**Hand-over after the visit to the rental firm**

They want a driverless pallet stacker: an electric truck that fetches a pallet, carries it and puts it on the rack by itself. Anyone on the floor must also be able to take it over on foot. They rent it by the month to small warehouses. It changes site often, gets knocked, and is repaired in their own depot with ordinary tools.

**Load.** 1,400 kg with its centre 600 mm from the fork face, lifted until the forks' top stands at 2,924 mm. Euro pallets, 800 x 1,200 x 144 mm, entered from the short side through openings 100 mm high. The lowest pallet stands on the floor.

**Getting about.** Doors are 1,050 mm wide and 2,400 mm high. It must turn within a radius of 2.0 m. The tail lift of their lorry takes 1,500 kg. Floors are level, dry concrete with dips of up to 5 mm. Nothing may be laid in or on the floor for guidance.

**Pace.** At least 1.3 m/s on the long runs, and a full lift with full load in 30 s. One charge must last a shift of 40 pallets, each carried about 100 m. Their chargers are 24 V. One person must be able to change the battery on site, where there is no hoist.

**Safety.** ISO 3691-4 for driverless trucks. People will walk around it.

**Business.** 150 a year. They would pay about 55,000 euros, so we should aim for a works cost of 32,000 euros or less.

**Our means.** We machine, cut, form, weld and paint metal, and we assemble and wire in house. Regular suppliers do castings, forgings, extrusions, plastics and rubber parts, gears, springs, printed parts, heat treatment and circuit boards. Drives, hydraulics and sensors come from the trade.

## Design

**What the pallet and the doors leave us**

The payload weighs 1,400 x 9.81 = 13.7 kN. Whatever goes under the pallet must fit an opening 100 mm high. The door limits the width to 1,050 mm and the lowered height to 2,400 mm, and the tail lift limits the mass to 1,500 kg.

| Choice | Taken | Alternative | Why it loses |
|---|---|---|---|
| Support of the load | legs under the forks | counterweight | 1,400 kg x 0.75 m ahead of the front axle needs 1,500 kg at 0.7 m behind it just to balance |
| | | legs beside the pallet | 800 + 2 x (20 + 120) = 1,080 mm, wider than the door |
| Mast | two stages with chains | one stage | it would stand over 2.9 m high at the door |
| Steering | servo; the tiller only sends a signal | tiller fixed to the wheel | the arm would sweep round whenever the truck steers itself |
| Guidance | lidar on top | tape or wire | it would have to be laid at every new site |
| Hood | thermoformed | injection moulded | a tool for a cover 750 mm wide, spread over 150 a year, works against the cost aim |

**Legs inside the forks**

Each fork is an upturned trough, 160 wide and 72 deep, that drops over a leg of 120 x 60 solid bar with 5 mm free on each side. Lowered, its top is at 90, which leaves 10 mm in the pallet. Two 15 mm bars and a 6 mm deck make the trough. At the heel each fork takes 6.87 kN x 600 = 4.1 kN m, which gives 118 MPa on a section modulus of 34,800 mm³.

The load's centre lies 110 mm ahead of the load wheels' middle, toward the mast, so the load stays within the wheelbase. Each leg's wheels carry about 8.2 kN. At the rear wall that gives 8.2 kN x 980 / 72,000 mm³ = 112 MPa in S355, and an estimated 140 at most with the cylinder's push beside the leg. Tandem wheels of 85 x 70 on rockers share the load over floor joints.

**Lifting 2.8 m with 1.4 m of stroke**

Two side cylinders push the inner mast by 1,417. Chains over its sheaves move the forks twice as far: 90 + 2 x 1,417 = 2,924. The price is double force: 2 x (1,400 + 155 kg of carriage) x 9.81, plus 2.2 kN of inner mast, is 32.7 kN. Two 40 mm bores (2,513 mm²) need 130 bar, or about 145 with friction. The cylinders are rated for 200 bar and the relief valve opens at 170. A pump of 9.6 l/min gives 64 mm/s at the rods and 127 at the forks.

At full lift the inner mast's rollers are only 344 mm apart. The payload, 818 mm from the rods, and its chains' pull on the outer mast, 23 mm from them, put 13.7 kN x 841 / 344 / 2 = 16.7 kN on each roller, and the carriage brings that to about 18. One rolled channel, 119 x 48 x 15, makes all six tracks. The inner uprights are two channels welded back to back, so no seam runs along a track and no second section has to be bought.

**Drive, brake and steering**

Loaded, the truck weighs 2,730 kg. At 2 % rolling resistance it needs 536 N x 0.115 m = 62 N m at the wheel. The bought motor and 22:1 gearbox give 115 rated and 350 peak; the gearbox is rated for 400. At 2,750 rpm the 230 mm wheel runs at 1.5 m/s.

The 16 N m brake gives 351 N m at the wheel, or 3.05 kN, which is 1.1 m/s² loaded. At a friction of 0.6 the tyre needs 5.1 kN on the floor for that. The castors are therefore sprung. In a dip of 5 mm they take 2 x (1.3 + 5 x 0.075) = 3.35 kN of an estimated 9.2 at the empty truck's drive end, so 5.8 stays on the wheel.

Turning the 75 mm tyre on the spot takes about 0.6 x 8,000 N x 19 mm = 90 N m. The servo, its 40:1 reducer and an 18:80 gear pair give 190. A four-point ball ring carries the whole unit. Steering through ±90° puts the turning centre between the load wheels.

**Stopping at a touch**

A laser scanner in the nose slows and stops the truck. If its field must be short, the truck creeps at 0.25 m/s and a sprung tube hoop takes the contact. The hoop trips its switch within 2 mm, and 48 mm of stroke remain. The stop then takes 0.08 s x 250 = 20 mm plus 28 mm of braking, 48 in all, and leaves nothing in hand. The safety relay's limit must come down to 0.2 m/s, from which it would take 16 + 18 = 34.

**Changing the battery without a hoist**

Screen and computers sit in a box on the mast, at eye level and above the battery. The battery therefore rolls out sideways on five rollers through a door in the right flank. At 235 kg and 2 % that is a push of about 50 N. A spring latch holds the battery even when the door is off.

Energy for one pallet: 26 Wh for a full lift at half efficiency and about 32 Wh for 100 m out and back. Forty pallets take 2.3 kWh and eight hours of electronics about 1.2. Of 24 V x 250 Ah = 6 kWh, 4.8 are usable.

**Pieces, materials and processes**

| Pieces | Material | Process | What it asks of the shape |
|---|---|---|---|
| Skirt | S235, 10 mm | laser, rolled | curves in one direction only |
| Walls, deck, forks, carriage | S235, S355 | laser, welded | flat plates, bevels at butt welds |
| Legs | S355 bar | sawn | plain lengths |
| Mast tracks | 18MnNb6 channel, listed as S355 | sawn, welded | one section throughout |
| Stubs, pins, sheaves, hubs | S355, C45 | turned | round, with ground or bored seats |
| Ring gear, pinion | 42CrMo4 | hobbed, hardened | open teeth |
| Hood, battery lid | ABS, 3 mm | thermoformed | large radii |
| Tiller head, nose cap | PA6-GF30, ABS | injection moulded | 3 mm walls, draft |
| Screen box | S235 sheet | laser, bent | open folds |
| Bumper hoop | S235 tube 25 x 1.5 | bent | one bending radius per corner |
| Mast guards | polycarbonate, 4 mm | cut from sheet | flat |

Drives, cylinders, valve block, chains, bearings, castors, cells, sensors and controllers are bought.

**Leads, assembly and service**

The motor's leads arch between a fixed clip and one over the steering axis, where they take the twist. The forks' sensor lead runs over the mast beside the chains, and a spring keeps it taut. The hoses pass down through the deck's rear corners and past the ends of the battery floor.

Load wheels and castors go on the welded chassis first. The nested mast is bolted to the rear wall and its heels are shimmed, then come cylinders, carriage, sheaves and chains. The drive module drops in from above as one unit. Power panel, covers, tiller, hoop, box and lidar follow, and the battery rolls in last. With the tiller pulled down, the hood comes off with two screws and the stop button's plug. Six 1 mm shims over each castor come out one by one as the drive tread wears.

**Check against the brief**

- 1,400 kg at 600 mm, to 2,924 mm: height met, 90 + 2 x 1,417. The strength isn't shown yet. The roller tracks are the tightest point, at an estimated 770 MPa of contact pressure against 820, still to be worked out for a load off centre and tested. If that is too much, the masts must overlap further.
- Euro pallet: met, 10 mm free in height.
- Doors: met. Width 906, or 912 with the hoop pushed aside; height 2,114 at the lidar.
- Turning radius: met, 1,745 of 2,000 over the hoop.
- Mass: met by estimate, 1,330 of 1,500 kg.
- 1.3 m/s: met nose first, at 1.5. Forks first, where no scanner looks, it is held to 0.25.
- Full lift in 30 s: met, 2,834 / 127 = 22 s.
- One shift on a charge: 3.5 of 4.8 kWh, to be tested.
- 24 V chargers: met, twelve cells of 2 V.
- Battery change by one person: missed. It needs two roller trolleys 112 mm high, one for the empty battery and one for the charged, which aren't part of the truck. We must design them and deliver them with the truck: how they hook on to it, hold the battery and stay upright under 235 kg has to be worked out. They add to the cost, and the change is still to be tested.
- Take-over on foot: met, by the tiller, once the key is turned to manual.
- Dips of 5 mm: met by estimate nose first, with 5.8 kN on the drive wheel where braking needs 5.1. Forks first, braking takes weight off that wheel, and the stop has to be worked out. The legs clear the floor by only 18 and a crest of 5 %, so steeper ramps are out, and driving onto the tail lift is to be tested. We must first ask the firm for its slope; a steeper one needs a longer ramp plate.
- No guidance in the floor: met. A raised mast hides part of the lidar's rear view; whether the rest is enough at the rack is to be tested.
- Depot repair: hoop, hood and load wheels come off with hand tools and a jack; the drive module needs a hoist, and the firm must tell us whether the depot has one. What knocks the hoop and skirt withstand is to be tested.
- ISO 3691-4: missed. Stability above all is to be worked out, with the castors' travel and the mast's sway, and then tested, since the load wheels stand only 200 either side of the middle. Forks first, only the photocells in the fork tips look ahead, and they are not safety devices. Before release, safety scanners must watch that way too and stop the truck, with and without a pallet; their number and place have to be worked out, and they add to the cost. On a short field the hoop's stop takes all of its 48 mm until the creep is slowed to 0.2 m/s.
- Cost: not costed; the parts must be priced against the 32,000 euros before release. The single mast section, thermoformed covers, flat laser-cut plates and bought drives serve it.

The model below still lacks the two roller trolleys, the slower creep and the safety scanners for driving forks first.

design.py (build123d, millimetres) builds the pieces and their assembly, and ends with product, the parts list, where each made piece names the folder of its shop programs. Its other words: bodies: what moves as one, the first standing still; joins: how the copies of a body hold; joints: a tree, each at 0 in the pose drawn; stops: copies that meet at the end of a range; loops: pins that close a linkage; couples: gears, screws, belts and cables; rolls: how it runs on the floor; springs: their two ends; cables: drawn only; order: each copy with the way it comes from, and how far; show: about six seconds of the product at work; along: threaded on before the wire is fixed; carries: the load of its use; yearly: how many are made in a year; spec: the ratings, loads, sizes and flows of such a product; drives: what moves each axis; tools: tool points with their payload; unit: two parts of one bought reducer or screw. Part 1 of 5:

FILE: design.py
"""Laser-guided pallet stacker, 1,400 kg to 2,924 mm.

x to the right, y from the nose toward the fork tips, z up. Flat pieces are drawn lying, with the truck's two coordinates of their plane.
"""
import functools
from math import acos, atan2, copysign, cos, degrees, hypot, pi, radians, sin, sqrt, tan

from build123d import *


# ---------------------------------------------------------------- chassis
HALF, SKIN = 390, 10  # half the body's width, and its wall
NOSE_R, NOSE_TURN, LAND, CORNER_R = 450, 27, 12, 180  # the skirt's two rolled curves and the land between them
NOSE_FLAT = HALF - NOSE_R * sin(radians(NOSE_TURN)) - LAND * cos(radians(NOSE_TURN)) - CORNER_R * (1 - sin(radians(NOSE_TURN)))
CORNER_Y = NOSE_R * (1 - cos(radians(NOSE_TURN))) + LAND * sin(radians(NOSE_TURN)) + CORNER_R * cos(radians(NOSE_TURN))
SKIRT_LOW, SKIRT_TOP, BOSS_HALF, BOSS_TOP = 60, 280, 76, 378
FLANK_TURN, FLANK_TOP, FLANK_END = 16, 825, 772  # where the red flank rises, and its height there and at the mast
SEAM_Y = 338
INSIDE = HALF - SKIN
BULK_Y, BULK_T, BULK_TOP = 332, 12, 800  # bulkhead between drive and battery
BAY_Y = BULK_Y + BULK_T
MAST_Y, WALL_T, WALL_TOP = 580, 20, 770  # the mast's front face lies on the rear wall
WALL_Y = MAST_Y - WALL_T
UNDER = 30  # ground clearance of both walls
DECK_Z, DECK_T = 165, 25
LEG_X, LEG_W, LEG_LOW, LEG_TOP, LEG_END = 200, 120, 18, 78, 1440  # for level floors: the legs clear a crest of 5 %
FLOOR_T, FLOOR_HALF = 20, 340
BAY_Z = LEG_TOP + FLOOR_T
# The screen box hangs over the battery, so the battery rolls out through a door in the right flank
BATTERY_Z, TRACK_X, TRACK_D, TRACK_L = BAY_Z + 14, [140 * k for k in range(-2, 3)], 30, 160
DOORWAY, DOOR_T, DOORWAY_R, KNOBS = (104, 743), 4, (10, 20), [(y, z) for y in (400, 520) for z in (80, 762)]
SWITCH_GAP = 1.5  # between a proximity switch and what it senses
DOOR_STOP_H = 20
DOOR_STOP_Z = (150, DOORWAY[1] - SWITCH_GAP - DOOR_STOP_H / 2)  # the door switch senses the upper stop
LINTEL_X, LINTEL_T, DOOR_SWITCH_X = (292, 339), 20, 322
LATCH_Y, LATCH_D, LATCH_STROKE, LATCH_SPIGOT = 405, 12, 16, 20
FOOT_T, HEEL_SHIM = 40, 2  # the mast's feet, and the shims under its heels
FORK_PAD_Y = 1400
BEVELS = {"flank": 5, "leg cheek": 4, "mast foot": 15, "mast head": 6, "mast lug": 8, "mast rail": 8, "roller stub": 8}  # weld preparations at 45 degrees
DECK_NOTCH = (346, 262)  # the hoses and the bumper switches' leads pass here

# ---------------------------------------------------------------- hood and lid
HOOD_WALL, HOOD_HALF, HOOD_LEAN = 3, 378, 3
HOOD_DISH, HOOD_CHEEK, HOOD_CORNER = 122, 88, 98  # the upper front: in the middle, at the sides, and its corner radius
HOOD_LOW, LEDGE_Z, LEDGE_SLOPE, LEDGE_R, NOTCH_TOP = 272, 376, 6, 24, 404
SCOOP, RIDGE, CROWN_Y, CROWN_R, SHOULDER_R = 840, 866, 385, 1000, 46  # the top: its middle, its shoulders and its crown
HOOD_END, LID_Y, LID_END, LID_LOW = BULK_Y - 1, BULK_Y + 3, WALL_Y - 2, 765
HOOD_SCREWS, HINGE_X, HINGE_SEAT, PAD_T = [(x, 300) for x in (-110, 110)], 130, 485, 2
HOOD_STOP = (15, 240)  # the stop button lies behind the upright tiller
GASKET_T, BUTTON_RISE, BUTTON_GRIP = 3, 2.1, 7.6  # its nut squeezes a gasket on each face of the hood by a fifth
HINGE_REACH, HINGE_RISE, LID_OPEN, LID_NOTCH, LID_GRIP = 63, 9, 75, 21, (90, 25)

# ---------------------------------------------------------------- running gear
STEER_Y, WHEELBASE = 195, 1365
WHEEL_D, WHEEL_W = 230, 75
AXLE_Z = WHEEL_D / 2
LOAD_Y, LOAD_D, LOAD_W, TANDEM = STEER_Y + WHEELBASE, 85, 70, 55
LOAD_Z = LOAD_D / 2
CHEEK_T, ROCKER_T, ROCKER_R, LEG_TIP, BRIDGE_W, BRIDGE_T = 12, 10, 22, 1700, 20, 12
AXLE_D, ROCKER_PIN, ROCKER_BUSH = 19.98, 19.97, 23  # the axles slip through bearings and rockers
CASTOR_X, CASTOR_Y, CASTOR_D, CASTOR_W, TRAIL = 250, 225, 125, 50, 38
CASTOR_HOLES = [(x, y) for x in (-40, 40) for y in (-30, 30)]
SHIMS, SHIM_T = 6, 1  # over each castor: one comes out for each millimetre that the drive tread wears
CASTOR_TOP = DECK_Z - SHIMS * SHIM_T
SWING_PIN, SWING_STOP, SWING_TRAVEL = (-58, 48), 30, (-4, 8)  # the swing arm's pivot (y, z), its stop pin above that, and the wheel's travel down and up
SWING = [degrees(travel / (TRAIL - SWING_PIN[0])) for travel in SWING_TRAVEL]
CASTOR_SPRING_Y, CASTOR_SPRING_Z = (-80, -30), 108

CASE_TOP, GEAR_T, RING_H, PLATE_T = 266, 20, 34, 15
RING_Z = CASE_TOP + GEAR_T
PLATE_Z = RING_Z + RING_H
PLATE_TOP = PLATE_Z + PLATE_T
MODULE, RING_TEETH, PINION_TEETH, BACKLASH = 3, 80, 18, 0.2
RING_BORE, SPIGOT_H, RING_PILOT, PILOT_H, PILOT_PLAY = 143, GEAR_T + 6, 206, 4, 0.05  # the gear case centres ring gear and inner ring, the drive plate the outer ring
PINION_X = -MODULE * (RING_TEETH + PINION_TEETH) / 2
HELICAL, BEVEL, PLANETARY = 3.6, 6.1, 40  # ratios of the bought gears
LAY_X, HUB_D, HUB_FACE = 68, 180, 12
INPUT_MOUTH = 32  # the gear case's mouth passes the input pinion, whose hub then shuts it
MOTOR_SHAFT, MOTOR_FLAT, INPUT_TIGHT = 14, 5.5, 0.02  # the traction motor's shaft end, and its interference in the pinion
INPUT_SEAT = CASE_TOP - 18  # the pinion stops on the shaft's end, clear of the motor's face
MOTOR_D, MOTOR_H, BRAKE_H = 136, 215, 44
POSTS = [(x, y) for x in (-150, 150) for y in (85, 290)]
CENTRE_SWITCH, SWITCH_POST_X, SWITCH_POST_T = (LAY_X + 60.5, 251), 146, 6  # its face (x, z): it is on within 5 degrees of straight ahead

# ---------------------------------------------------------------- mast
STROKE, RAISED = 1417, 30
CHANNEL_W, CHANNEL_H, CHANNEL_T = 119, 48, 15
OUTER_X, INNER_X, NEST = 333, 268, 20  # backs of the channels; the inner one stands NEST further back
INNER_Y = MAST_Y + NEST
OUTER_MID, INNER_MID = MAST_Y + CHANNEL_W / 2, INNER_Y + CHANNEL_W / 2
OUTER_LOW, OUTER_TOP, HEAD_TOP, TOP_ROLLER_Z = LEG_TOP + HEEL_SHIM, 1765, 1925, 1888
HEEL = (OUTER_X - CHANNEL_H / 2, MAST_Y + CHANNEL_W - CHANNEL_T / 2)  # the middle of the upright's rear flange
INNER_LOW, INNER_TOP, BAR_T = 85, 1937, 25  # lowered
ROLLER_D, ROLLER_W, COLLAR, STUB_D, STUB_HOLE = 88.4, 30, 3, 45, 35  # 0.6 of play in the tracks
LOW_ROLLER_Z, ROLLER_SPAN, RAIL_LOW = 127, 343, 174  # both roller spans are 343 at full lift: 18 kN a roller, 770 MPa on a track that bears 820
TIE_Z, TIE_H, MID_TIE_Z, MID_TIE_H = 1520, 180, 850, 40
LUG_Z, MAST_BOLT_X, MAST_BOLT_Z = (180, 740), 358, (210, 400, 620, 705)
RAM_X, RAM_Y, RAM_D, ROD_D, RAM_TOP, SADDLE_Z = 360, 632, 50, 32, 1780, 1725
CHAIN_X, SHEAVE_Y, SHEAVE_Z, CHAIN_R = 151, 705, 1875, 50
CHAIN_D, SHEAVE_W, SHEAVE_PIN, EAR_T = 16, 40, 24.97, 15
SHEAVE_SHIM, SHEAVE_PLAY = 1, 0.4  # shims of 0.5 to 1.5 are chosen to suit the welded ears
CLIP_SHIM = 2  # under each pin's circlip: a pack that is made up from 0 to 4, to suit the welded ears or cheeks
EAR_GAP = SHEAVE_W / 2 + 2 + SHEAVE_SHIM + SHEAVE_PLAY / 2
PULLEY_X = CHAIN_X - EAR_GAP - EAR_T - 11
SADDLE_HOLES, SADDLE_L, SADDLE_T, PORT_Z = (RAM_Y - 33, RAM_Y + 33), 58, 20, 95
TOP_SWITCH, LOW_SWITCH, WIRE_Y = (205, 1600), (-85, 55), 700
ANCHOR_Z, HITCH_Z, ANCHOR_T = 1645, 190, 20  # chain ends on mast and carriage
GUARD_T, GUARD_GAP, GUARD_LAP = 4, 4, 30  # no slot round the guards is wider than 4: ISO 13857
GUARD_Z = (MID_TIE_Z + MID_TIE_H + GUARD_GAP, TIE_Z - GUARD_GAP)
LOWER_GUARD_SCREWS = [(x, z) for x in (-190, 0, 190) for z in (WALL_TOP - GUARD_LAP / 2, MID_TIE_Z + GUARD_LAP / 2)]
GUARD_SCREWS = [(x, 935 + 172 * k) for x in (-325, 325) for k in range(4)]

# ---------------------------------------------------------------- forks, for the Euro pallet 800 x 1200 (EN 13698-1)
FORK_FACE, FORK_L, FORK_W, FORK_TOP, FORK_H, FORK_T, FORK_BAR_T = 850, 1150, 160, 90, 72, 6, 15  # 120 MPa at the heel under the rated load, a third of the yield
FORK_TIP, FORK_TAPER = FORK_FACE + FORK_L, 1860
BACK_T, BACK_HALF, BACK_TOP = 25, 290, 710
ROLLER_PLATE_X, ROLLER_PLATE_T = 218, 20
CARRIED = 2 * RAISED
CLIP_T, EYE_LEAD, HARNESS_D = 0.8, 3.2, 14  # cable clips, and the leads that they hold
FORK_CLIP_X, FORK_CLIP_Y, MAST_CLIP_Y, MAST_CLIP_Z = 55, [950 + 250 * k for k in range(4)], MAST_Y + 7, (1020, 1200)  # lowered, a fork's lead lies in the gap beside the leg

# ---------------------------------------------------------------- tiller: v runs along the arm from its pivot, u toward the truck
TILLER_Y, PIVOT_Z, LEAN, TILT, SWIVEL = 45, 428, 7, 90, 90
ARM_W, ARM_D, ARM_T, ARM_U, ARM_START, ARM_END = 80, 50, 3, -13, 40, 555
HEAD_HALF, GRIP_HALF, GRIP_V, YOKE_V, NECK_V = 208, 184, 698, 607, 505
SHELL_T, DRAFT, HEAD_SEAT = 3, 1, 13  # mouldings: wall, draft, and how far the screws' heads lie behind the parting
GAS_FOOT, GAS_TOP, GAS_SPARE = (-16, -24), (ARM_U, 250), 1
FOOT_Z, LUG_X, LUG_T, LUG_R, ARM_CHEEK_T, HOUSING_H = 390, 14, 20, 35, 8, 37
POD_HALF, POD_TOP, THROTTLE, BELLY = 48, 728, 30, 4
STOP_U, RIM_H, STOP_HALF, STOP_T = 32, 7.5, 20, 6  # the upright stop's lever; the swivel stop's rim, half angle and thickness: 400 N at the grips
PIVOT_PIN = 15.92  # it runs free in bushes that have closed as they were pressed in
PIN_SEAT, BELLY_PIN, SENSOR_SCREWS = 9.97, 23, [(-27, 0), (27, 0)]
DRIVE_BAND, CAM_RISE, TILT_SWITCH = (20, 70), 5, (20, 12, 60)  # the tilts between which the brake is off, the lugs' cam, and the sizes of the switch that reads it
SPINDLE_FLAT, FLAT_L, MAGNET_D = 9, 12, 26  # the flat on the spindle's tail turns the angle sensor's magnet
SPINDLE_D, SPINDLE_THREAD, SPINDLE_TAIL, NUT_H, NUT_HOLE, SENSOR_H = 24.99, 10, 20, 7, 44, 11
DOWELS, DOWEL_SEAT, DOWEL_L = [(0, -28.5), (0, 28.5)], 4.98, 16  # they take the swivel stop's torque off the housing's screws
HEAD_BUTTONS = [(x, 670) for x in (-26, 0, 26)]  # lower, horn and raise, on the face that is up when the tiller is pulled down

# ---------------------------------------------------------------- screen box and lidar
BOX_HALF, BOX_Y, BOX_LOW, BOX_TOP, BOX_T = 345, 370, 1495, 1710, 3
BOX_MID = (BOX_LOW + BOX_TOP) / 2
SCREEN, BUTTONS, GAUGE = (26, 1624), [(160, 1688 - 36 * k) for k in range(4)], (-276, BOX_MID)
DOORS = {"left": (-BOX_HALF + 2, -120, -148), "right": (190, BOX_HALF - 2, 222)}  # from, to, lock
END_HOLE_Y, END_HOLE_DZ, BUTTON_HOLE = 478, 58, 22.5  # panel holes to IEC 60947-5-1
BEACON, BLUE_LAMP, RADIO, ANTENNA = (-208, 450), (-122, 450), (152, 455), (333, 386)
PEDESTAL_W, PEDESTAL_D, PEDESTAL_Y, PEDESTAL_TOP = 180, 100, 425, 1860
LIDAR_Y, LIDAR_PLATE_Z, LIDAR_PLATE_T = 416, 1898, 6
STUDS = [(-66, 390), (66, 390), (0, 452)]

# ---------------------------------------------------------------- bumper and scanner
# The hoop floats: four springs draw its cones into their seats, and a push from the front or the side lifts a flag off its switch.
# It trips within 2 mm. From the front it gives 48 more, to 400 N: the truck stops in that from the 0.25 m/s that it creeps at when the scanner's field is short.
# From the side it gives 10 more, to 400 N: on a short field the nose swings at 0.08 m/s at most, and stops in 8 (80 ms, then 2.8 m/s2).
RAIL_D, RAIL_WALL, RAIL_Z, RAIL_X, RAIL_FRONT, RAIL_END = 25, 1.5, (106, 218), 425, -172, 166
RAIL_CORNER, RAIL_TURN, RAIL_LAND, RAIL_POST_Y, BUMP = 150, 55, 50, 92, 50
RAIL_MID = sum(RAIL_Z) / 2
RAIL_R = (RAIL_X - RAIL_LAND * sin(radians(RAIL_TURN)) - RAIL_CORNER * (1 - cos(radians(RAIL_TURN)))) / cos(radians(RAIL_TURN))
RAIL_STRAIGHT = RAIL_END - RAIL_FRONT - RAIL_R - (RAIL_CORNER - RAIL_R) * sin(radians(RAIL_TURN)) - RAIL_LAND * cos(radians(RAIL_TURN))
SOCKET_Y, SOCKET_T, SOCKET_RIM, FLOAT = 264, 15, 28, 12
STEM_D, STEM_COLLAR, SPRING_WASHER, CONE_H, FLAG_T = 12, 3, 4, 15, 4
SEAT_HOLE = STEM_D + 2 * FLOAT
SEAT_D = SEAT_HOLE + 4
FLAG_Y = SOCKET_Y + SOCKET_T + 2
BUMP_LEAD = (FLAG_Y - 47, 153)
SPRING_Y = RAIL_END + STEM_COLLAR
SPRING_L = SOCKET_Y - SPRING_WASHER - SPRING_Y
SCANNER_Z = 158

TRAY_L, TRAY_W, TRAY_H, TRAY_T = 624, 212, 627, 4  # DIN 43535 tray for twelve 2 PzS cells
CELLS, CELL_W, CELL_H, POLE_Y, POLE_H = 12, 47.2, 570, 65, 24  # cells of 47 x 198 to IEC 60254-2
TRAY_Y = (BAY_Y + WALL_Y) / 2
POLE_TOP, POLES = BATTERY_Z + TRAY_T + CELL_H + POLE_H, [(0, edge * POLE_Y, CELL_H + POLE_H) for edge in (-1, 1)]
PACK_X, PACK_Y, PACK_Z, PACK_H, PACK_SCREW = 282, 245, 560, 65, 30
HOSE_Z, HARNESS_Z, PUMP_L = (372, PACK_Z + 32), (762, 750), 74
HOSE_CLIPS, DOWN_CLIP, LOOM_CLIPS = [(x, HOSE_Z[0] + 12.8) for x in (70, -215)], (92, 130), [(168, y) for y in (140, 240)]
BUNDLE_D, STRIP_T, STRIP_W = 22, 3, 30  # the motor's five leads, and the two bent strips that hold them
LEAD_ARM_X, LEAD_ARM_Z, STALK_Y, STALK_H = -165, 759, -22, 105
PANEL_X, PANEL_Z, PANEL_T = (-360, 192), (400, BULK_TOP), 8
PANEL_Y, LEAD_Y = BULK_Y - PANEL_T, BULK_Y - 23
PANEL_SCREWS = [(-345, 630), (-210, 414), (175, 420), (150, 560), (-195, 780), (10, 780)]
BRACKET_SCREWS = [(dx, BULK_TOP - 12) for dx in (-11, 11)]
HORN = (-280, 280)
PLUG_X, PLUG_Y, PLUG_Z, PLUG_H = -190, BAY_Y + 40, 795, 33  # across the bay, ahead of the open lid: the battery's half pulls out toward +x
PLUG_ENDS, PLUG_POLES, SHELF_T = (-80, 100), (-17.5, 17.5), 10
PLUG_SCREWS, FUSE_REACH, FUSE_H = [(PLUG_X, PLUG_Y + y) for y in PLUG_POLES], 36, 20
# Units on the power panel and in the box: middle (x, z), width, height, depth, and their terminals about the middle
ON_PANEL = {
    "Traction controller": ((-290, 510), 130, 180, 70, [(-48, 60), (-24, 60), (0, 60), (24, 60), (48, 60), (24, -40), (48, -40)]),
    "Steering controller": ((-165, 500), 70, 130, 38, [(-15, 35), (-15, 10), (18, -35)]),
    "Pump controller": ((108, 705), 150, 130, 70, [(-45, 30), (-45, -30), (45, 30), (45, -30)]),
    "Main contactor": ((-160, 710), 95, 60, 55, [(-22, 0), (22, 0)]),
    "Second contactor": ((-290, 710), 95, 60, 55, [(-22, 0), (22, 0)]),
    "Chassis controller": ((-62, 455), 110, 60, 26, []),
    "Pump fuse": ((-40, 735), 110, 28, 28, [(-28, 0), (28, 0)]),
    "Traction fuse": ((-40, 680), 110, 28, 28, [(-28, 0), (28, 0)]),
    "Control fuse": ((-290, 772), 80, 24, 24, [(-16, 0), (16, 0)]),
    "Key relay": ((-160, 620), 80, 24, 24, [(-16, 0), (16, 0)]),
    "Steering fuse": ((-70, 540), 80, 24, 24, [(-16, 0), (16, 0)]),
    "Terminal strip": ((60, 520), 140, 40, 30, []),
}
IN_BOX = {
    "Vehicle computer": ((-45, 1605), 200, 130, 55, []),
    "Safety relay": ((-184, 1605), 68, 125, 100, []),
    "Converter": ((-250, 1605), 55, 110, 90, []),
}
JUNCTION = ((0, 300), 120, 40, 30, [])  # on the carriage
UNIT_FOOT = {5: 4.5, 3: 5}  # by the size of the screws
BOX_BOLTS = [(x, z) for x in (-282, 282) for z in (1538, 1682)]
BOARD, BOARD_L, BOARD_W, STANDOFF = (135, 1590), 110, 80, 10
BOARD_HOLES = [(x, y) for x in (-50, 50) for y in (-35, 35)]
BOARD_PLUGS = {"harness": (46, 0), "computer": (-46, 0), "beacon": (-34, 32), "status lamp": (-17, 32), "left lamp": (0, 32), "right lamp": (17, 32), "top switch": (34, 32),
               "forks": (-28, -32), "buttons": (0, -32), "gauge": (28, -32)}
FORK_LEAD, GLAND = (PULLEY_X, 1682), (300, 520)


# ================================================================ features that many pieces share
PITCH = {3: 0.5, 4: 0.7, 5: 0.8, 6: 1, 8: 1.25, 10: 1.5, 12: 1.75, 16: 2}
CLEAR = {3: 3.4, 4: 4.5, 5: 5.5, 6: 6.6, 8: 9, 10: 11, 12: 13.5, 16: 17.5}
CLINCH = {4: (5.4, 7.9, 2), 6: (8.7, 11, 4)}  # self-clinching nuts: hole, collar and height
X, Y, Z = Vector(1, 0, 0), Vector(0, 1, 0), Vector(0, 0, 1)
SIDES = (-1, 1)
TIGHT, SNUG = 0.08, 0.01  # interference of a press fit, and of a ball bearing's seat
CUT, ON_BASE = Mode.SUBTRACT, (Align.CENTER, Align.CENTER, Align.MIN)


def block(x, y, z, mode=Mode.ADD):
    """A block between the pairs x, y and z."""
    with Locations(tuple(sum(pair) / 2 for pair in (x, y, z))):
        Box(*(abs(b - a) for a, b in (x, y, z)), mode=mode)


def peg(d, spots, way, length, mode=Mode.ADD):
    """A cylinder from each spot along way."""
    with Locations(*[Plane(spot, z_dir=way) for spot in spots]):
        Cylinder(d / 2, length, align=ON_BASE, mode=mode)


def bore(d, spots, way, depth):
    peg(d, spots, way, depth, CUT)


def drilled_hole(d, spots, way, depth):
    """A blind hole that ends in the drill's point."""
    bore(d, spots, way, depth)
    with Locations(*[Plane(Vector(spot) + way * depth, z_dir=way) for spot in spots]):
        Cone(d / 2, 0, d / 2 / tan(radians(59)), align=ON_BASE, mode=CUT)


def blind_thread(d, spots, way, depth):
    """A blind tapped hole: the thread, and three pitches more of core hole."""
    bore(d, spots, way, depth)
    drilled_hole(d - PITCH[d], spots, way, depth + 3 * PITCH[d])


def outline(corners, plane=Plane.XY):
    """A sketch through corners (a, b) or (a, b, radius)."""
    with BuildSketch(plane) as sketch:
        Polygon(*[c[:2] for c in corners], align=None)
        for a, b, radius in (c for c in corners if len(c) == 3):
            fillet(sketch.vertices().sort_by_distance((a, b, 0))[0], radius)
    face = sketch.sketch.face()
    return face if face.normal_at().dot(plane.z_dir) > 0 else -face


def oblong(a, b, radius=0, plane=Plane.XY):
    """A sketch between the pairs a and b, with round corners."""
    return outline([(p, q, radius)[: 3 if radius else 2] for p, q in ((a[0], b[0]), (a[1], b[0]), (a[1], b[1]), (a[0], b[1]))], plane)


def both_halves(corners):
    """The corners of a symmetric outline from those of its right half."""
    return corners + [(-c[0], *c[1:]) for c in corners[::-1] if c[0]]


def lathe(*corners):
    """The half section of a round piece, from (diameter, z) or (diameter, z, radius)."""
    return outline([(c[0] / 2, *c[1:]) for c in corners], Plane.XZ)


def weld_bevel(part, along, end, size, faces=(0, -1)):
    """Bevels the side of a flat piece that runs along one axis and lies first on the other, from its underside (0), its top (-1) or both."""
    edges = part.edges().filter_by(along).group_by(end)[0].group_by(Axis.Z)
    chamfer([edge for face in faces for edge in edges[face]], size)


def circle_of(d, count, first=0, centre=(0, 0)):
    return [(centre[0] + d / 2 * cos(radians(first + 360 * k / count)), centre[1] + d / 2 * sin(radians(first + 360 * k / count))) for k in range(count)]


def level(spots, z=0):
    return [(a, b, z) for a, b in spots]


def upon(y, spots):
    return [(x, y, z) for x, z in spots]


def about(centre, spots, z=0):
    return [(centre[0] + a, centre[1] + b, z) for a, b in spots]


def thread(d, start, end, male=False, pitch=None):
    return {"male": male, "d": d, "pitch": pitch or PITCH[d], "from": list(start), "to": list(end)}


def tapped(d, spots, way, depth):
    return [thread(d, spot, Vector(spot) + way * depth) for spot in spots]


def at(spot, way=Z, across=None):
    """Puts a piece's origin on the spot, with its z along way."""
    return Location(Plane(spot, z_dir=way, x_dir=across) if across else Plane(spot, z_dir=way))


def crosswise(y):
    """A flat piece drawn in (x, z), with its back at y."""
    return Location(Plane.XZ.offset(-y))


def lengthwise(x, thickness=0):
    """A flat piece drawn in (y, z), with its middle at x."""
    return Location(Plane.YZ.offset(x - thickness / 2))


# ================================================================ skirt, flanks, hood and lid
def plan_line(inset, end):
    """The right half of the body's plan, from the nose back to y = end."""
    with BuildLine() as line:
        flat = Line((0, inset), (NOSE_FLAT, inset))
        nose = JernArc(flat @ 1, flat % 1, NOSE_R - inset, NOSE_TURN)
        land = Line(nose @ 1, nose @ 1 + (nose % 1) * LAND)
        corner = JernArc(land @ 1, land % 1, CORNER_R - inset, 90 - NOSE_TURN)
        Line(corner @ 1, (HALF - inset, end))
    return line.wire()


def plan(inset, end):
    with BuildSketch() as sketch:
        with BuildLine():
            add(plan_line(inset, end))
            mirror(about=Plane.YZ)
            Line((inset - HALF, end), (HALF - inset, end))
        make_face()
    return sketch.sketch


def flank_top(y):
    return FLANK_TOP + (FLANK_END - FLANK_TOP) * (y - CORNER_Y) / (MAST_Y - CORNER_Y)


def flank_cutter():
    """What is cut away ahead of the right flank. It narrows toward the axis of the rolled corner, as a cut made in the flat does."""
    way = Vector(cos(radians(FLANK_TURN)), -sin(radians(FLANK_TURN)))
    reach = CORNER_R * tan(radians(FLANK_TURN))
    edge = outline([(-45, SKIRT_TOP), (0, SKIRT_TOP, 40), (-6, 550, 8000), (0, FLANK_TOP, 50), (reach, FLANK_TOP), (reach, RIDGE), (-45, RIDGE)])
    planes = [(k, Plane(Vector(HALF - CORNER_R, CORNER_Y) + way * CORNER_R * k, x_dir=Z.cross(way), z_dir=way)) for k in (0.8, 1.1)]
    return Solid.make_loft([plane * edge.outer_wire().transform_geometry(Matrix([[k, 0, 0, 0], [0, 1, 0, 0], [0, 0, 1, 0]])) for k, plane in planes], ruled=True)


SCANNER_SCREWS = [(x, SCANNER_Z + z) for x in (-36, 36) for z in (47, 80)]


def make_skirt():
    """One rolled plate: the skirt, the tongue of the tiller boss and the front of both flanks."""
    ahead = radians(FLANK_TURN + 13.5)
    with BuildPart() as part:
        extrude(Plane.XY.offset(SKIRT_LOW) * (plan(0, SEAM_Y) - plan(SKIN, SEAM_Y + 1)), FLANK_TOP - SKIRT_LOW, dir=Z)
        cutter = flank_cutter()
        add([cutter, cutter.mirror(Plane.YZ)], mode=CUT)
        wedge = [(HALF, -10), (HALF, CORNER_Y - CORNER_R * tan(ahead)), (HALF - CORNER_R, CORNER_Y)]
        with BuildPart(mode=CUT):
            extrude(outline(both_halves(wedge), Plane.XY.offset(SKIRT_TOP)), RIDGE)
            extrude(outline(both_halves([(BOSS_HALF + 24, SKIRT_TOP - 1), (BOSS_HALF + 24, SKIRT_TOP), (BOSS_HALF, SKIRT_TOP, 22), (BOSS_HALF, BOSS_TOP - 16)]), Plane.XZ), 30, both=True, mode=CUT)
        extrude(outline([(CORNER_Y, FLANK_TOP), (MAST_Y, FLANK_END), (MAST_Y, RIDGE), (CORNER_Y, RIDGE)], Plane.YZ), HALF + 1, both=True, mode=CUT)
        bore(CLEAR[5], [(x, 0, z) for x, z in SCANNER_SCREWS], Y, SKIN)
        bore(20, [(0, 0, SCANNER_Z + 64)], Y, SKIN)  # scanner lead
        for side in SIDES:
            bore(10, [(side * HALF, *BUMP_LEAD)], -X * side, SKIN)  # the bumper switch's lead
    return part.part


FLANK = [(SEAM_Y, SKIRT_LOW), (MAST_Y, SKIRT_LOW), (MAST_Y, FLANK_END, 10), (SEAM_Y, flank_top(SEAM_Y))]


def make_side_plate():
    with BuildPart() as part:
        extrude(outline(FLANK), SKIN)
        weld_bevel(part, Axis.Y, Axis.X, BEVELS["flank"], [0])
    return part.part


def make_door_frame():
    """The right side plate, open for the battery. The rated load gives 70 MPa in its top strip and 100 in the corner."""
    with BuildPart() as part:
        extrude(outline(FLANK), SKIN)
        weld_bevel(part, Axis.Y, Axis.X, BEVELS["flank"], [-1])
        extrude(outline([(SEAM_Y - 10, DOORWAY[0]), *[(WALL_Y, z, radius) for z, radius in zip(DOORWAY, DOORWAY_R)], (SEAM_Y - 10, DOORWAY[1])]), SKIN, mode=CUT)
        bore(8, level(KNOBS), Z, SKIN)
    return part.part


def make_battery_door():
    front, back = SEAM_Y - 4, MAST_Y - 4
    with BuildPart() as part:
        extrude(outline([(front, SKIRT_LOW + 2, 8), (back, SKIRT_LOW + 2, 8), (back, flank_top(back) - 2, 8), (front, flank_top(front) - 2, 8)]), DOOR_T)
        bore(CLEAR[8], level(KNOBS), Z, DOOR_T)
    return part.part


def make_door_knob():
    with BuildPart() as part:
        revolve(lathe((0, -DOOR_T - SKIN), (8, -DOOR_T - SKIN), (8, 0), (18, 0), (18, 12), (40, 14), (40, 25, 3), (0, 25)), Axis.Z)
        bore(10, level(circle_of(44, 7)), Z, 25)
    return part.part


def drawn_in(face, depth):
    return Face(face.outer_wire().offset_2d(-depth)) if depth else face


@functools.cache
def cowl(depth=0):
    """The body that hood and lid are cut from, or the one that lies depth inside it: dished for the tiller, scooped between two shoulders, crowned from front to back."""
    foot, axis_z = LID_LOW - 25, SCOOP - CROWN_R
    with BuildPart() as part:
        ground = outline(both_halves([(0, HOOD_DISH, 700), (HOOD_HALF - 9, HOOD_CHEEK, HOOD_CORNER), (HOOD_HALF, LID_END, 60)]), Plane.XY.offset(foot))
        extrude(drawn_in(ground, depth), RIDGE + 20 - foot, dir=Z)
        draft(part.faces().filter_by(lambda f: abs(f.normal_at().Z) < 0.1), Plane.XY.offset(foot), HOOD_LEAN)
        above = outline(both_halves([(185, SCOOP, 260), (300, RIDGE, 150), (HALF + 20, RIDGE), (HALF + 20, RIDGE + 200)]), Plane.XZ.offset(-CROWN_Y))
        revolve(drawn_in(above, -depth).rotate(Axis((0, CROWN_Y, axis_z), X), -25), Axis((0, CROWN_Y, axis_z), X), 50, mode=CUT)
        top = part.faces().filter_by(lambda f: f.normal_at().Z > 0.5)
        fillet([e for e in top.edges() if sum(e in f.edges() for f in top) == 1], SHOULDER_R - depth)
        extrude(drawn_in(ground, depth), foot - HOOD_LOW + 60, dir=-Z)
    return part.part


@functools.cache
def hood_body(depth=0):
    """The cowl with the low band that follows the skirt."""
    foot, inset = HOOD_LOW - 50, SKIN + 2
    bend = NOSE_FLAT + (NOSE_R - inset) * tan(radians(NOSE_TURN / 2))
    with BuildPart() as band:
        ground = outline(both_halves([(bend, inset, NOSE_R - inset), (HOOD_HALF - 4, inset + (HOOD_HALF - 4 - bend) * tan(radians(NOSE_TURN)), CORNER_R - inset - 6), (HOOD_HALF + 1, SEAM_Y + 80)]), Plane.XY.offset(foot))
        extrude(drawn_in(ground, depth), 250, dir=Z)
        split(bisect_by=Plane((0, inset, LEDGE_Z), z_dir=(0, -sin(radians(LEDGE_SLOPE)), cos(radians(LEDGE_SLOPE)))).offset(-depth), keep=Keep.BOTTOM)
        fillet(band.faces().sort_by(Axis.Z)[-1].edges().sort_by(Axis.Y)[:-1], LEDGE_R - depth)
    return cowl(depth) + band.part


def on_roof(x, y, depth=0):
    """A plane on the scooped middle of the top, its z pointing out."""
    way = Vector(0, y - CROWN_Y, sqrt(CROWN_R**2 - (y - CROWN_Y) ** 2)).normalized()
    return Plane(Vector(x, CROWN_Y, SCOOP - CROWN_R) + way * (CROWN_R - depth), x_dir=X, z_dir=way)


HOOD_SEATS, STOP_SEAT = [on_roof(x, y) for x, y in HOOD_SCREWS], on_roof(*HOOD_STOP)
LID_SEATS = [on_roof(side * HINGE_X + dx, HINGE_SEAT) for side in SIDES for dx in (-14, 14)]
HINGE_AXIS = on_roof(0, HINGE_SEAT).from_local_coords((0, HINGE_REACH, HINGE_RISE))
HINGE_SCREWS = [(side * HINGE_X + dx, MID_TIE_Z + MID_TIE_H / 2) for side in SIDES for dx in (-19, 19)]


def make_hood():
    with BuildPart() as part:
        add(hood_body())
        block((-HALF, HALF), (0, HOOD_END), (HOOD_LOW, RIDGE + 9), Mode.INTERSECT)
        add(hood_body(HOOD_WALL), mode=CUT)
        extrude(oblong((-BOSS_HALF - 3, BOSS_HALF + 3), (HOOD_LOW - 30, NOTCH_TOP), 12, Plane.XZ), 150, dir=Y, mode=CUT)
        for seat in HOOD_SEATS:
            bore(7, [seat.origin + seat.z_dir], -seat.z_dir, HOOD_WALL + 2)
        bore(BUTTON_HOLE, [STOP_SEAT.origin + STOP_SEAT.z_dir], -STOP_SEAT.z_dir, HOOD_WALL + 2)
    return part.part


def make_battery_lid():
    with BuildPart() as part:
        add(cowl())
        block((-HALF, HALF), (LID_Y, MAST_Y), (LID_LOW, RIDGE + 9), Mode.INTERSECT)
        add(cowl(HOOD_WALL), mode=CUT)
        block((-HALF, HALF), (LID_Y, LID_Y + LID_NOTCH), (LID_LOW, BULK_TOP), CUT)  # it rests on the bulkhead
        extrude(oblong((-LID_GRIP[0] / 2, LID_GRIP[0] / 2), (LID_Y - 20, LID_Y + LID_GRIP[1]), 12, Plane.XY.offset(BULK_TOP)), RIDGE - BULK_TOP, mode=CUT)  # for the fingers
        for seat in LID_SEATS:
            bore(6, [seat.origin + seat.z_dir], -seat.z_dir, HOOD_WALL + 2)
    return part.part


def make_hood_bracket():
    """Screwed to the top of the power panel."""
    seat = on_roof(0, HOOD_SCREWS[0][1], HOOD_WALL + PAD_T + 1.5)
    back = PANEL_Y - 1.5
    knee, tip = (seat.from_local_coords((0, reach, 0)) for reach in ((back - seat.origin.Y) / seat.y_dir.Y, -14))
    with BuildPart() as part:
        with BuildSketch(Plane.YZ):
            with BuildLine():
                FilletPolyline((back, BULK_TOP - 22), (knee.Y, knee.Z), (tip.Y, tip.Z), radius=4.5)
            trace(line_width=3)
        extrude(amount=20, both=True)
        bore(CLINCH[6][0], [seat.origin + seat.z_dir * 2], -seat.z_dir, 4)
        bore(CLEAR[5], upon(PANEL_Y, BRACKET_SCREWS), -Y, 3)
    return part.part


def make_hinge_leaf():
    """The fixed half of a friction hinge, with its pin."""
    reach = WALL_Y - HINGE_AXIS.Y
    with BuildPart() as part:
        block((-27, 27), (reach - 3, reach), (-7, MID_TIE_Z + MID_TIE_H - 8 - HINGE_AXIS.Z))
        for side in SIDES:
            peg(14, [(side * 12.2, 0, 0)], X * side, 14.8)
            block((side * 12.2, side * 27), (0, reach), (-6, 6))
        peg(6, [(-20, 0, 0)], X, 40)
        bore(CLEAR[5], [(x - HINGE_X, reach, z - HINGE_AXIS.Z) for x, z in HINGE_SCREWS[2:]], -Y, 3)
    return part.part


def make_hinge_strap():
    low = PAD_T - HINGE_RISE
    with BuildPart() as part:
        extrude(outline(both_halves([(12, 0), (12, -40), (24, -48), (24, -HINGE_REACH - 11, 6)]), Plane.XY.offset(low)), 3)
        peg(15, [(-12, 0, 0)], X, 24)
        bore(6.06, [(-12, 0, 0)], X, 24)
        bore(CLEAR[5], [(x, -HINGE_REACH, low) for x in (-14, 14)], Z, 3)
    return part.part


HOSE_HOLES = [(side * RAM_X, PORT_Z) for side in SIDES]
HARNESS_HOLE, LOW_LEAD_HOLE = (350, HARNESS_Z[0]), (105, 55)
LEAD_HOLE = 28  # passes a G3/8 hose fitting
BULK_HOLES, WALL_HOLES = [*HOSE_HOLES, HARNESS_HOLE, LOW_LEAD_HOLE], [*HOSE_HOLES, LOW_LEAD_HOLE]
PACK_SCREWS = [(PACK_X + side * PACK_SCREW, PACK_Z + PACK_H / 2) for side in SIDES]
MAST_BOLTS = [(side * MAST_BOLT_X, z) for side in SIDES for z in MAST_BOLT_Z]
WIRE_SCREWS = [(side * 42, 55) for side in SIDES]
MAST_BOLT_HEAD = 33.6  # ISO 10642 M16: sunk, so that the battery passes
TRACK_SCREWS = [(x, TRAY_Y + edge * (TRACK_L / 2 + 15)) for x in TRACK_X for edge in SIDES]
BULK_CLIPS = [*HOSE_CLIPS, DOWN_CLIP]


def make_bulkhead():
    with BuildPart() as part:
        extrude(outline(both_halves([(INSIDE - 30, UNDER), (INSIDE, SKIRT_LOW), (INSIDE, BULK_TOP)])), BULK_T)
        bore(LEAD_HOLE, level(BULK_HOLES), Z, BULK_T)
        bore(4, level(BULK_CLIPS), Z, BULK_T)
        bore(8, level([*PANEL_SCREWS, HORN]), Z, BULK_T)
        with Locations(*[Plane((x, z, 0), z_dir=-Z) for x, z in PACK_SCREWS]):
            CounterSinkHole(CLEAR[10] / 2, 11.2, BULK_T, 90)  # for ISO 10642
    return part.part


def make_rear_wall():
    a, b, x = LEG_X - LEG_W / 2, LEG_X + LEG_W / 2, HARNESS_HOLE[0]
    with BuildPart() as part:
        extrude(outline(both_halves([(a, UNDER), (a, LEG_TOP), (b, LEG_TOP), (b, UNDER), (INSIDE - 20, UNDER), (INSIDE, UNDER + 20), (INSIDE, WALL_TOP)])), WALL_T)
        extrude(oblong((x - 12, x + 12), (LUG_Z[1], WALL_TOP + 20), 10), WALL_T, mode=CUT)  # the harness leaves here
        with Locations(*level(MAST_BOLTS, WALL_T)):
            CounterSinkHole(CLEAR[16] / 2, MAST_BOLT_HEAD / 2, WALL_T, 90)
        bore(LEAD_HOLE, level(WALL_HOLES), Z, WALL_T)
        bore(12, level([LOW_SWITCH]), Z, WALL_T)
        bore(6, level(WIRE_SCREWS + LOWER_GUARD_SCREWS[::2]), Z, WALL_T)
    return part.part


def make_deck():
    with BuildPart() as part:
        extrude(plan(SKIN, BULK_Y), DECK_T, dir=Z)
        bore(272, [(0, STEER_Y, 0)], Z, DECK_T)
        block((-118, 118), (STEER_Y, BULK_Y), (0, DECK_T), CUT)
        for side in SIDES:
            extrude(oblong((side * DECK_NOTCH[0], side * (HALF + 10)), (DECK_NOTCH[1], BAY_Y + 10), 10), DECK_T, mode=CUT)
        bore(25.5, level(POSTS), Z, DECK_T)
        bore(10, [(side * CASTOR_X + x, CASTOR_Y + y, 0) for side in SIDES for x, y in CASTOR_HOLES], Z, DECK_T)
    return part.part


def make_post():
    high = PLATE_Z - DECK_Z - DECK_T
    with BuildPart() as part:
        revolve(lathe((0, -15), (23, -15), (25, -14), (25, 0), (40, 0), (40, high - 1), (38, high), (0, high)), Axis.Z)
        blind_thread(12, [(0, 0, high)], -Z, 24)
    return part.part


def make_switch_post():
    """It holds the switch that finds the steering's centre on the gear case's nose."""
    high = CENTRE_SWITCH[1] - DECK_Z - DECK_T
    with BuildPart() as part:
        extrude(outline(both_halves([(20, -high), (14, 14, 12)])), SWITCH_POST_T)
        bore(12, [(0, 0, 0)], Z, SWITCH_POST_T)
    return part.part


def make_battery_floor():
    with BuildPart() as part:
        extrude(oblong((-FLOOR_HALF, FLOOR_HALF), (BAY_Y, WALL_Y)), FLOOR_T)
        for x in TRACK_X:
            extrude(oblong((x - 20, x + 20), (TRAY_Y - TRACK_L / 2 - 6, TRAY_Y + TRACK_L / 2 + 6), 3), FLOOR_T, mode=CUT)  # the rollers' windows also drain the bay
        bore(6, level(TRACK_SCREWS), Z, FLOOR_T)
    return part.part


def make_roller_frame():
    end = TRACK_L / 2 + 0.2
    with BuildPart() as part:
        for edge in SIDES:
            block((-16, 16), (edge * end, edge * (end + 4)), (-12, 4))
            block((-16, 16), (edge * end, edge * (end + 22)), (0, 4))
        peg(10, [(0, -end, BATTERY_Z - BAY_Z - TRACK_D / 2)], Y, 2 * end)
        bore(CLEAR[6], [(0, y - TRAY_Y, 0) for _, y in TRACK_SCREWS[:2]], Z, 4)
    return part.part


STOP_X = TRAY_L / 2 + 1
LATCH = (STOP_X + LATCH_D / 2, LATCH_Y)
LATCH_SCREWS = [(0, edge * 20) for edge in SIDES]


def make_door_lintel():
    """It ties the rear wall to the bulkhead over the battery's way, and carries the latch and the door switch."""
    inner, outer = LINTEL_X
    with BuildPart() as part:
        extrude(outline([(inner, BAY_Y), (outer - 6, BAY_Y), (outer, BAY_Y + 12), (outer, WALL_Y - 12), (outer - 6, WALL_Y), (inner, WALL_Y)]), LINTEL_T)
        bore(LATCH_SPIGOT + 0.2, level([LATCH]), Z, LINTEL_T)
        bore(5, about(LATCH, LATCH_SCREWS), Z, LINTEL_T)
        bore(12, [(DOOR_SWITCH_X, TRAY_Y, 0)], Z, LINTEL_T)  # M12 x 1
    return part.part


def make_latch_case():
    with BuildPart() as part:
        extrude(oblong((-11, 11), (-27, 27), 5), 4)
        revolve(lathe((0, -LINTEL_T), (LATCH_SPIGOT - 2, -LINTEL_T), (LATCH_SPIGOT, 1 - LINTEL_T), (LATCH_SPIGOT, 0), (22, 0), (22, 36, 2), (0, 36)), Axis.Z)
        flatted(LATCH_D + 0.06, 5.03, (-LINTEL_T, 36), CUT)
        bore(16.2, [(0, 0, 4)], Z, 4 + LATCH_STROKE)
        bore(CLEAR[5], level(LATCH_SCREWS), Z, 4)
    return part.part


def make_latch_bolt():
    """The battery lifts it by the bevel on its way in, and it drops 12 behind the tray's end. With the door off, the battery stays until the knob under the lid is pulled."""
    tip, r = -LINTEL_T - LATCH_STROKE, LATCH_D / 2
    with BuildPart() as part:
        flatted(LATCH_D, 5, (tip, 40))
        peg(16, [(0, 0, 4)], Z, 4)
        revolve(lathe((0, 38), (14, 38), (14, 48), (28, 52, 2), (28, 60, 4), (0, 60)), Axis.Z)
        extrude(outline([(1 - r, tip), (r, tip), (r, tip + 14)], Plane.XZ), r, both=True, mode=CUT)
    return part.part


def make_plug_shelf():
    """Under the truck's half of the plug."""
    with BuildPart() as part:
        left, right = PLUG_X + PLUG_ENDS[0], PLUG_X + 12
        extrude(outline([(left, BAY_Y), (right, BAY_Y), (right, PLUG_Y + 35, 8), (left, PLUG_Y + 35, 8)]), SHELF_T)
        bore(6, level(PLUG_SCREWS), Z, SHELF_T)
    return part.part


def bar(width, height, length):
    with BuildPart() as part:
        Box(width, height, length, align=ON_BASE)
    return part.part


def make_battery_stop():
    return bar(DOOR_STOP_H, 40, HALF - STOP_X)  # one on the floor, and two on the door


def make_hood_rest():
    return bar(12, 20, 60)


def make_leg():
    return bar(LEG_W, LEG_TOP - LEG_LOW, LEG_END - BAY_Y)


def make_fork_pad():
    """The lowered fork rests on it, which keeps the lead and its clips off the leg."""
    with BuildPart() as part:
        extrude(oblong((-30, 30), (-20, 20), 6), FORK_TOP - FORK_T - LEG_TOP)
    return part.part


def make_leg_nose():
    return bar(30, 30, LEG_W - 2 * CHEEK_T)


def make_leg_bridge():
    return bar(BRIDGE_W, BRIDGE_T, LEG_W - 2 * CHEEK_T)  # the rockers' stop


def make_leg_cheek():
    with BuildPart() as part:
        extrude(outline([(LEG_END, LEG_LOW), (LEG_TIP, LEG_LOW, 5), (LEG_TIP, 58, 8), (LEG_TIP - 60, LEG_TOP, 40), (LEG_END, LEG_TOP)]), CHEEK_T)
        weld_bevel(part, Axis.Y, Axis.X, BEVELS["leg cheek"])
        bore(20, [(LOAD_Y, LOAD_Z, 0)], Z, CHEEK_T)
        bore(6, [(LOAD_Y, LEG_TOP, CHEEK_T / 2)], -Y, LEG_TOP - LOAD_Z)
    return part.part


FOOT_X, FOOT_END = LEG_X + LEG_W / 2, 755


def make_mast_foot():
    """It leads the ram's push and the heel's straight into the leg: 140 MPa at most under the rated load."""
    with BuildPart() as part:
        extrude(outline([(FOOT_X, MAST_Y), (HALF, MAST_Y), (HALF, RAM_Y + 30, 20), (OUTER_X, 720, 20), (FOOT_X, FOOT_END)]), FOOT_T)
        weld_bevel(part, Axis.Y, Axis.X, BEVELS["mast foot"])
        bore(25.5, [(RAM_X, RAM_Y, 0)], Z, FOOT_T)
        bore(CLEAR[8], level([HEEL]), Z, FOOT_T)
    return part.part


def make_heel_shim():
    """With the mast bolted to the wall, the gap under each heel is gauged and filled from shims of 0.1 to 3, and the heel's screw draws it shut."""
    with BuildPart() as part:
        extrude(oblong((-CHANNEL_H / 2, CHANNEL_H / 2), (-15, 15), 3), HEEL_SHIM)
        bore(CLEAR[8], [(0, 0, 0)], Z, HEEL_SHIM)
    return part.part


# ================================================================ load wheels and castors
ROCKER_IN = LOAD_W / 2 + 2.1
HUB_OUT, LOAD_SEAT = 64, LOAD_W / 2 - 14


def make_rocker():
    with BuildPart() as part:
        with BuildSketch():
            SlotCenterToCenter(2 * TANDEM, 2 * ROCKER_R)
            Circle(ROCKER_BUSH / 2, mode=CUT)
            with Locations((-TANDEM, 0), (TANDEM, 0)):
                Circle(10, mode=CUT)
        extrude(amount=ROCKER_T)
        for side in SIDES:
            bore(5, [(side * TANDEM, 0, ROCKER_T / 2)], X * side, ROCKER_R)  # a set screw holds each axle
    return part.part


def plain_pin(d, length, edge=1):
    with BuildPart() as part:
        Cylinder(d / 2, length)
        chamfer(part.edges().filter_by(GeomType.CIRCLE), edge)
    return part.part


def make_rocker_pin():
    return plain_pin(ROCKER_PIN, LEG_W)

def make_load_axle():
    """g6: the load stands still on the inner rings. The leg's cheeks shut it in."""
    return plain_pin(AXLE_D, 2 * (ROCKER_IN + ROCKER_T))


def make_load_hub():
    end, seat = LOAD_W / 2, LOAD_SEAT
    half = [(40, seat), (47 - SNUG, seat), (47 - SNUG, end - 0.5), (48, end), (HUB_OUT - 1, end), (HUB_OUT, end - 0.5)]
    with BuildPart() as part:
        revolve(lathe(*half, *[(d, -z) for d, z in half[::-1]]), Axis.Z)
    return part.part


def tyre(inside, outside, width, edge):
    with BuildPart() as part:
        revolve(lathe((inside + 0.05, -width / 2), (outside, -width / 2, edge), (outside, width / 2, edge), (inside + 0.05, width / 2)), Axis.Z)
    return part.part


def make_load_tyre():
    return tyre(HUB_OUT, LOAD_D, LOAD_W, 3)


def make_castor_shim():
    with BuildPart() as part:
        extrude(oblong((-53, 53), (-43, 43), 10), SHIM_T)
        bore(CLEAR[10], level(CASTOR_HOLES), Z, SHIM_T)
    return part.part


def make_castor_plate():
    with BuildPart() as part:
        extrude(oblong((-53, 53), (-43, 43), 10), -6)
        revolve(lathe((0, -6), (72, -6), (72, -16), (20, -16), (20, -24.1), (30, -24.1), (30, -29), (0, -29)), Axis.Z)
        bore(CLEAR[10], level(CASTOR_HOLES), -Z, 6)
    return part.part


CASTOR_GAP = CASTOR_W / 2 + 1


def make_castor_fork():
    """The swivel head, drawn over the floor. It carries the swing arm's pivot, its stop pin and the spring's seat."""
    (y, z), seat, top = SWING_PIN, CASTOR_SPRING_Y[0], CASTOR_TOP - 20
    with BuildPart() as part:
        peg(70, [(0, 0, top - 4)], Z, 7.95)
        extrude(outline([(-18, top), (seat - 8, top, 10), (seat - 8, z + 10, 20), (y - 12, z - 14, 10), (y + 14, z - 14, 10), (y + 14, z + 40), (seat, z + 40), (seat, top - 10), (-18, top - 10)], Plane.YZ), CASTOR_GAP - 0.2, both=True)
        peg(14, [(-CASTOR_GAP - 5, y, z)], X, 2 * CASTOR_GAP + 10)
        peg(10, [(-CASTOR_GAP - 5, y, z + SWING_STOP)], X, 2 * CASTOR_GAP + 10)
        peg(15.5, [(0, seat, CASTOR_SPRING_Z)], Y, 10)
        bore(20.1, [(0, 0, CASTOR_TOP)], -Z, 24)
    return part.part


def make_castor_arm():
    """The wheel's axle, and the lever that presses the spring. Its slots end the travel both ways."""
    (y, z), seat, top, axle = SWING_PIN, CASTOR_SPRING_Y[1], CASTOR_SPRING_Z + 16, CASTOR_D / 2
    with BuildPart() as part:
        for side in SIDES:
            extrude(outline([(y - 15, z - 16, 14), (TRAIL + 16, axle - 18, 14), (TRAIL + 16, axle + 12, 14), (seat + 8, top), (seat, top), (y - 15, z + 42, 14)], Plane.YZ.offset(side * CASTOR_GAP)), 5 * side)
        block((-CASTOR_GAP, CASTOR_GAP), (seat, seat + 8), (CASTOR_SPRING_Z - 16, top))
        peg(15.5, [(0, seat, CASTOR_SPRING_Z)], -Y, 10)
        peg(20, [(-CASTOR_GAP, TRAIL, axle)], X, 2 * CASTOR_GAP)
        bore(14.06, [(-CASTOR_GAP - 5, y, z)], X, 2 * CASTOR_GAP + 10)
        with BuildSketch(Plane.YZ):
            SlotArc(Edge.make_circle(SWING_STOP, Plane((y, z)), 90 - SWING[1], 90 - SWING[0]), 10.04)
        extrude(amount=CASTOR_GAP + 5, both=True, mode=CUT)
    return part.part


def make_castor_spring():
    return make_ring(16, 32, CASTOR_SPRING_Y[1] - CASTOR_SPRING_Y[0])


def make_castor_wheel():
    return tyre(20.1, CASTOR_D, CASTOR_W, 8)


# ================================================================ drive unit, drawn about the steering axis
WHEEL_BOLTS = circle_of(80, 5, 90)
TIE_SCREWS = circle_of(122, 3, 60)
BRAKE_SCREWS = circle_of(94, 3)
STALK_SCREWS, STALK_CLIP = [(side * 8, STALK_Y - 17) for side in SIDES], (-9, STALK_Y, STALK_H - 10)
INNER_RING_SCREWS = circle_of(165, 8)[1:]
OUTER_RING_SCREWS = [p for p in circle_of(227, 10) if p[0] > -110]
REDUCER_SCREWS = circle_of(96, 4, 45)
SERVO_SCREWS = circle_of(70, 4, 45)
HOUSING_SCREWS = circle_of(57, 4, 45)
CAP_SCREWS = [(side * 54, 68) for side in SIDES]
INPUT_R = LAY_X / (1 + HELICAL)
MOTOR_TOP, REDUCER_H, SERVO_H, SHAFT_END = CASE_TOP + MOTOR_H, 110, 125, CASE_TOP - 2
MOTOR_POSTS = [(x, MOTOR_D / 2 + 13, MOTOR_TOP - 12) for x in (-22, 0, 22)]
PINION_H = 41


def make_gear_case():
    """Helical stage in the flat top, spiral bevel stage in the drum beside the wheel."""
    with BuildPart() as part:
        peg(190, [(0, 0, 236)], Z, CASE_TOP - 236)
        peg(118, [(LAY_X, 0, 236)], Z, CASE_TOP - 236)
        spigot, top = RING_BORE - PILOT_PLAY, CASE_TOP + SPIGOT_H
        revolve(lathe((MOTOR_D + 0.1, CASE_TOP), (spigot, CASE_TOP), (spigot, top - 1), (spigot - 2, top), (MOTOR_D + 2, top), (MOTOR_D + 0.1, top - 1)), Axis.Z)
        extrude(oblong((44, 102), (-44, 44), 14, Plane.XY.offset(AXLE_Z)), 236 - AXLE_Z)
        peg(146, [(44, 0, AXLE_Z)], X, 58)
        peg(72, [(102, 0, AXLE_Z)], X, 18)
        peg(14, [(102, 0, AXLE_Z - 52), (102, 0, AXLE_Z + 52)], X, 6)  # drain plug and breather
        bore(2 * (LAY_X - INPUT_R) + 2, [(LAY_X, 0, 242)], Z, 18)
        revolve(lathe((0, 242), (INPUT_MOUTH, 242), (INPUT_MOUTH, CASE_TOP - 1), (INPUT_MOUTH + 2, CASE_TOP), (0, CASE_TOP)), Axis.Z, mode=CUT)
        bore(35, [(LAY_X, 0, 182)], Z, 60)
        bore(24, [(LAY_X, 0, 150)], Z, 32)
        bore(128, [(61, 0, AXLE_Z)], X, 35)
        bore(55, [(44, 0, AXLE_Z)], X, 69)
        bore(8, level(INNER_RING_SCREWS, CASE_TOP), -Z, 22)
        bore(6, level(TIE_SCREWS, CASE_TOP), -Z, 20)
    return part.part


def make_output_shaft():
    """Wheel flange with its pilot, shaft and crown wheel (teeth not drawn)."""
    with BuildPart() as part:
        revolve(lathe((0, 0), (38, 0), (39.95, 1), (39.95, HUB_FACE), (108, HUB_FACE), (108, 36), (38, 36), (38, 43.9), (29.95, 43.9), (29.95, 78.5), (122, 78.5), (122, 86), (80, 93), (29.95, 93), (29.95, 112), (0, 112)), Axis.Z)
        bore(12, level(WHEEL_BOLTS, HUB_FACE), Z, 24)
    return part.part


def make_lay_shaft():
    wheel = 2 * (LAY_X - INPUT_R) - 0.5
    with BuildPart() as part:
        revolve(lathe((0, 160), (16, 160), (20, 176), (20, 181.9), (14.95, 181.9), (14.95, 242.1), (22, 242.1), (22, 244), (wheel, 244), (wheel, 259), (0, 259)), Axis.Z)
    return part.part


def flatted(d, flat, z, mode=Mode.ADD):
    """A round between the pair z, with one flat."""
    extrude(Plane.XY.offset(z[0]) * (Face(Wire.make_circle(d / 2)) - Face.make_rect(d, d, Plane((flat + d / 2, 0)))), z[1] - z[0], dir=Z, mode=mode)


def make_input_pinion():
    """It comes with the gearbox, and is pressed on the motor at the bench, with the anvil under the shaft's brake end."""
    hub = INPUT_MOUTH - 0.1
    with BuildPart() as part:
        revolve(lathe((0, 243), (2 * INPUT_R, 243), (2 * INPUT_R, 259.9), (hub, 259.9), (hub, CASE_TOP - 0.5), (0, CASE_TOP - 0.5)), Axis.Z)
        flatted(MOTOR_SHAFT, MOTOR_FLAT, (INPUT_SEAT, CASE_TOP), CUT)
    return part.part


def make_traction_stator():
    with BuildPart() as part:
        peg(MOTOR_D, [(0, 0, CASE_TOP)], Z, MOTOR_H)
        with Locations((0, 0, MOTOR_TOP - 80)), PolarLocations(MOTOR_D / 2, 18, 10):
            Box(7, 7, 110, mode=CUT)  # cooling grooves
        block((-34, 34), (52, MOTOR_D / 2 + 24), (MOTOR_TOP - 56, MOTOR_TOP - 24))
        peg(10, MOTOR_POSTS, -Z, 12)
        bore(78.8, [(0, 0, CASE_TOP + 22)], Z, MOTOR_H - 44)
        bore(20.06, [(0, 0, CASE_TOP)], Z, MOTOR_H)
        bore(CLEAR[6], level(TIE_SCREWS, CASE_TOP), Z, MOTOR_H)
        bore(11, level(TIE_SCREWS, MOTOR_TOP), -Z, 10)
        bore(5, level(BRAKE_SCREWS, MOTOR_TOP), -Z, 14)
    return part.part


def make_traction_rotor():
    with BuildPart() as part:
        flatted(MOTOR_SHAFT + INPUT_TIGHT, MOTOR_FLAT, (INPUT_SEAT, CASE_TOP))
        chamfer(part.edges().group_by(Axis.Z)[0], 0.5)
        peg(20, [(0, 0, CASE_TOP)], Z, MOTOR_H)
        peg(78, [(0, 0, CASE_TOP + 22.2)], Z, MOTOR_H - 44.4)
        flatted(18, 7.5, (MOTOR_TOP, MOTOR_TOP + 16))
        peg(10, [(0, 0, MOTOR_TOP + 16)], Z, BRAKE_H)
    return part.part


def make_brake_magnet():
    with BuildPart() as part:
        revolve(lathe((82, 0), (108, 0), (108, BRAKE_H, 3), (24, BRAKE_H), (24, 9.3), (82, 9.3)), Axis.Z)
        bore(CLEAR[5], level(BRAKE_SCREWS), Z, BRAKE_H)
        bore(3, [(side * 23, 0, BRAKE_H) for side in SIDES], -Z, 9)
        bore(4, level(STALK_SCREWS, BRAKE_H), -Z, 9)
    return part.part


def make_brake_disc():
    with BuildPart() as part:
        peg(80, [(0, 0, 0.2)], Z, 8.8)
        flatted(18, 7.5, (0, 10), CUT)
    return part.part


def make_speed_encoder():
    with BuildPart() as part:
        extrude(oblong((-28, 28), (-8, 8), 4), 2)
        peg(38, [(0, 0, 0)], Z, 24)
        bore(10.1, [(0, 0, 0)], Z, 20)
        bore(CLEAR[3], [(side * 23, 0, 0) for side in SIDES], Z, 2)
    return part.part


def bent_strip(*corners, x=0):
    """A strip whose middle runs through corners (y, z)."""
    with BuildPart() as part:
        with BuildSketch(Plane.YZ.offset(x)):
            with BuildLine():
                FilletPolyline(*corners, radius=1.5 * STRIP_T)
            trace(line_width=STRIP_T)
        extrude(amount=STRIP_W / 2, both=True)
    return part.part


def make_lead_stalk():
    """It stands on the brake and grips the leads over the steering axis, so that no twist reaches the motor's posts."""
    t = STRIP_T / 2
    with BuildPart() as part:
        add(bent_strip((STALK_Y - 25, t), (STALK_Y - t, t), (STALK_Y - t, STALK_H)))
        bore(CLEAR[4], level(STALK_SCREWS), Z, STRIP_T)
        bore(4, [STALK_CLIP], -Y, STRIP_T)
    return part.part
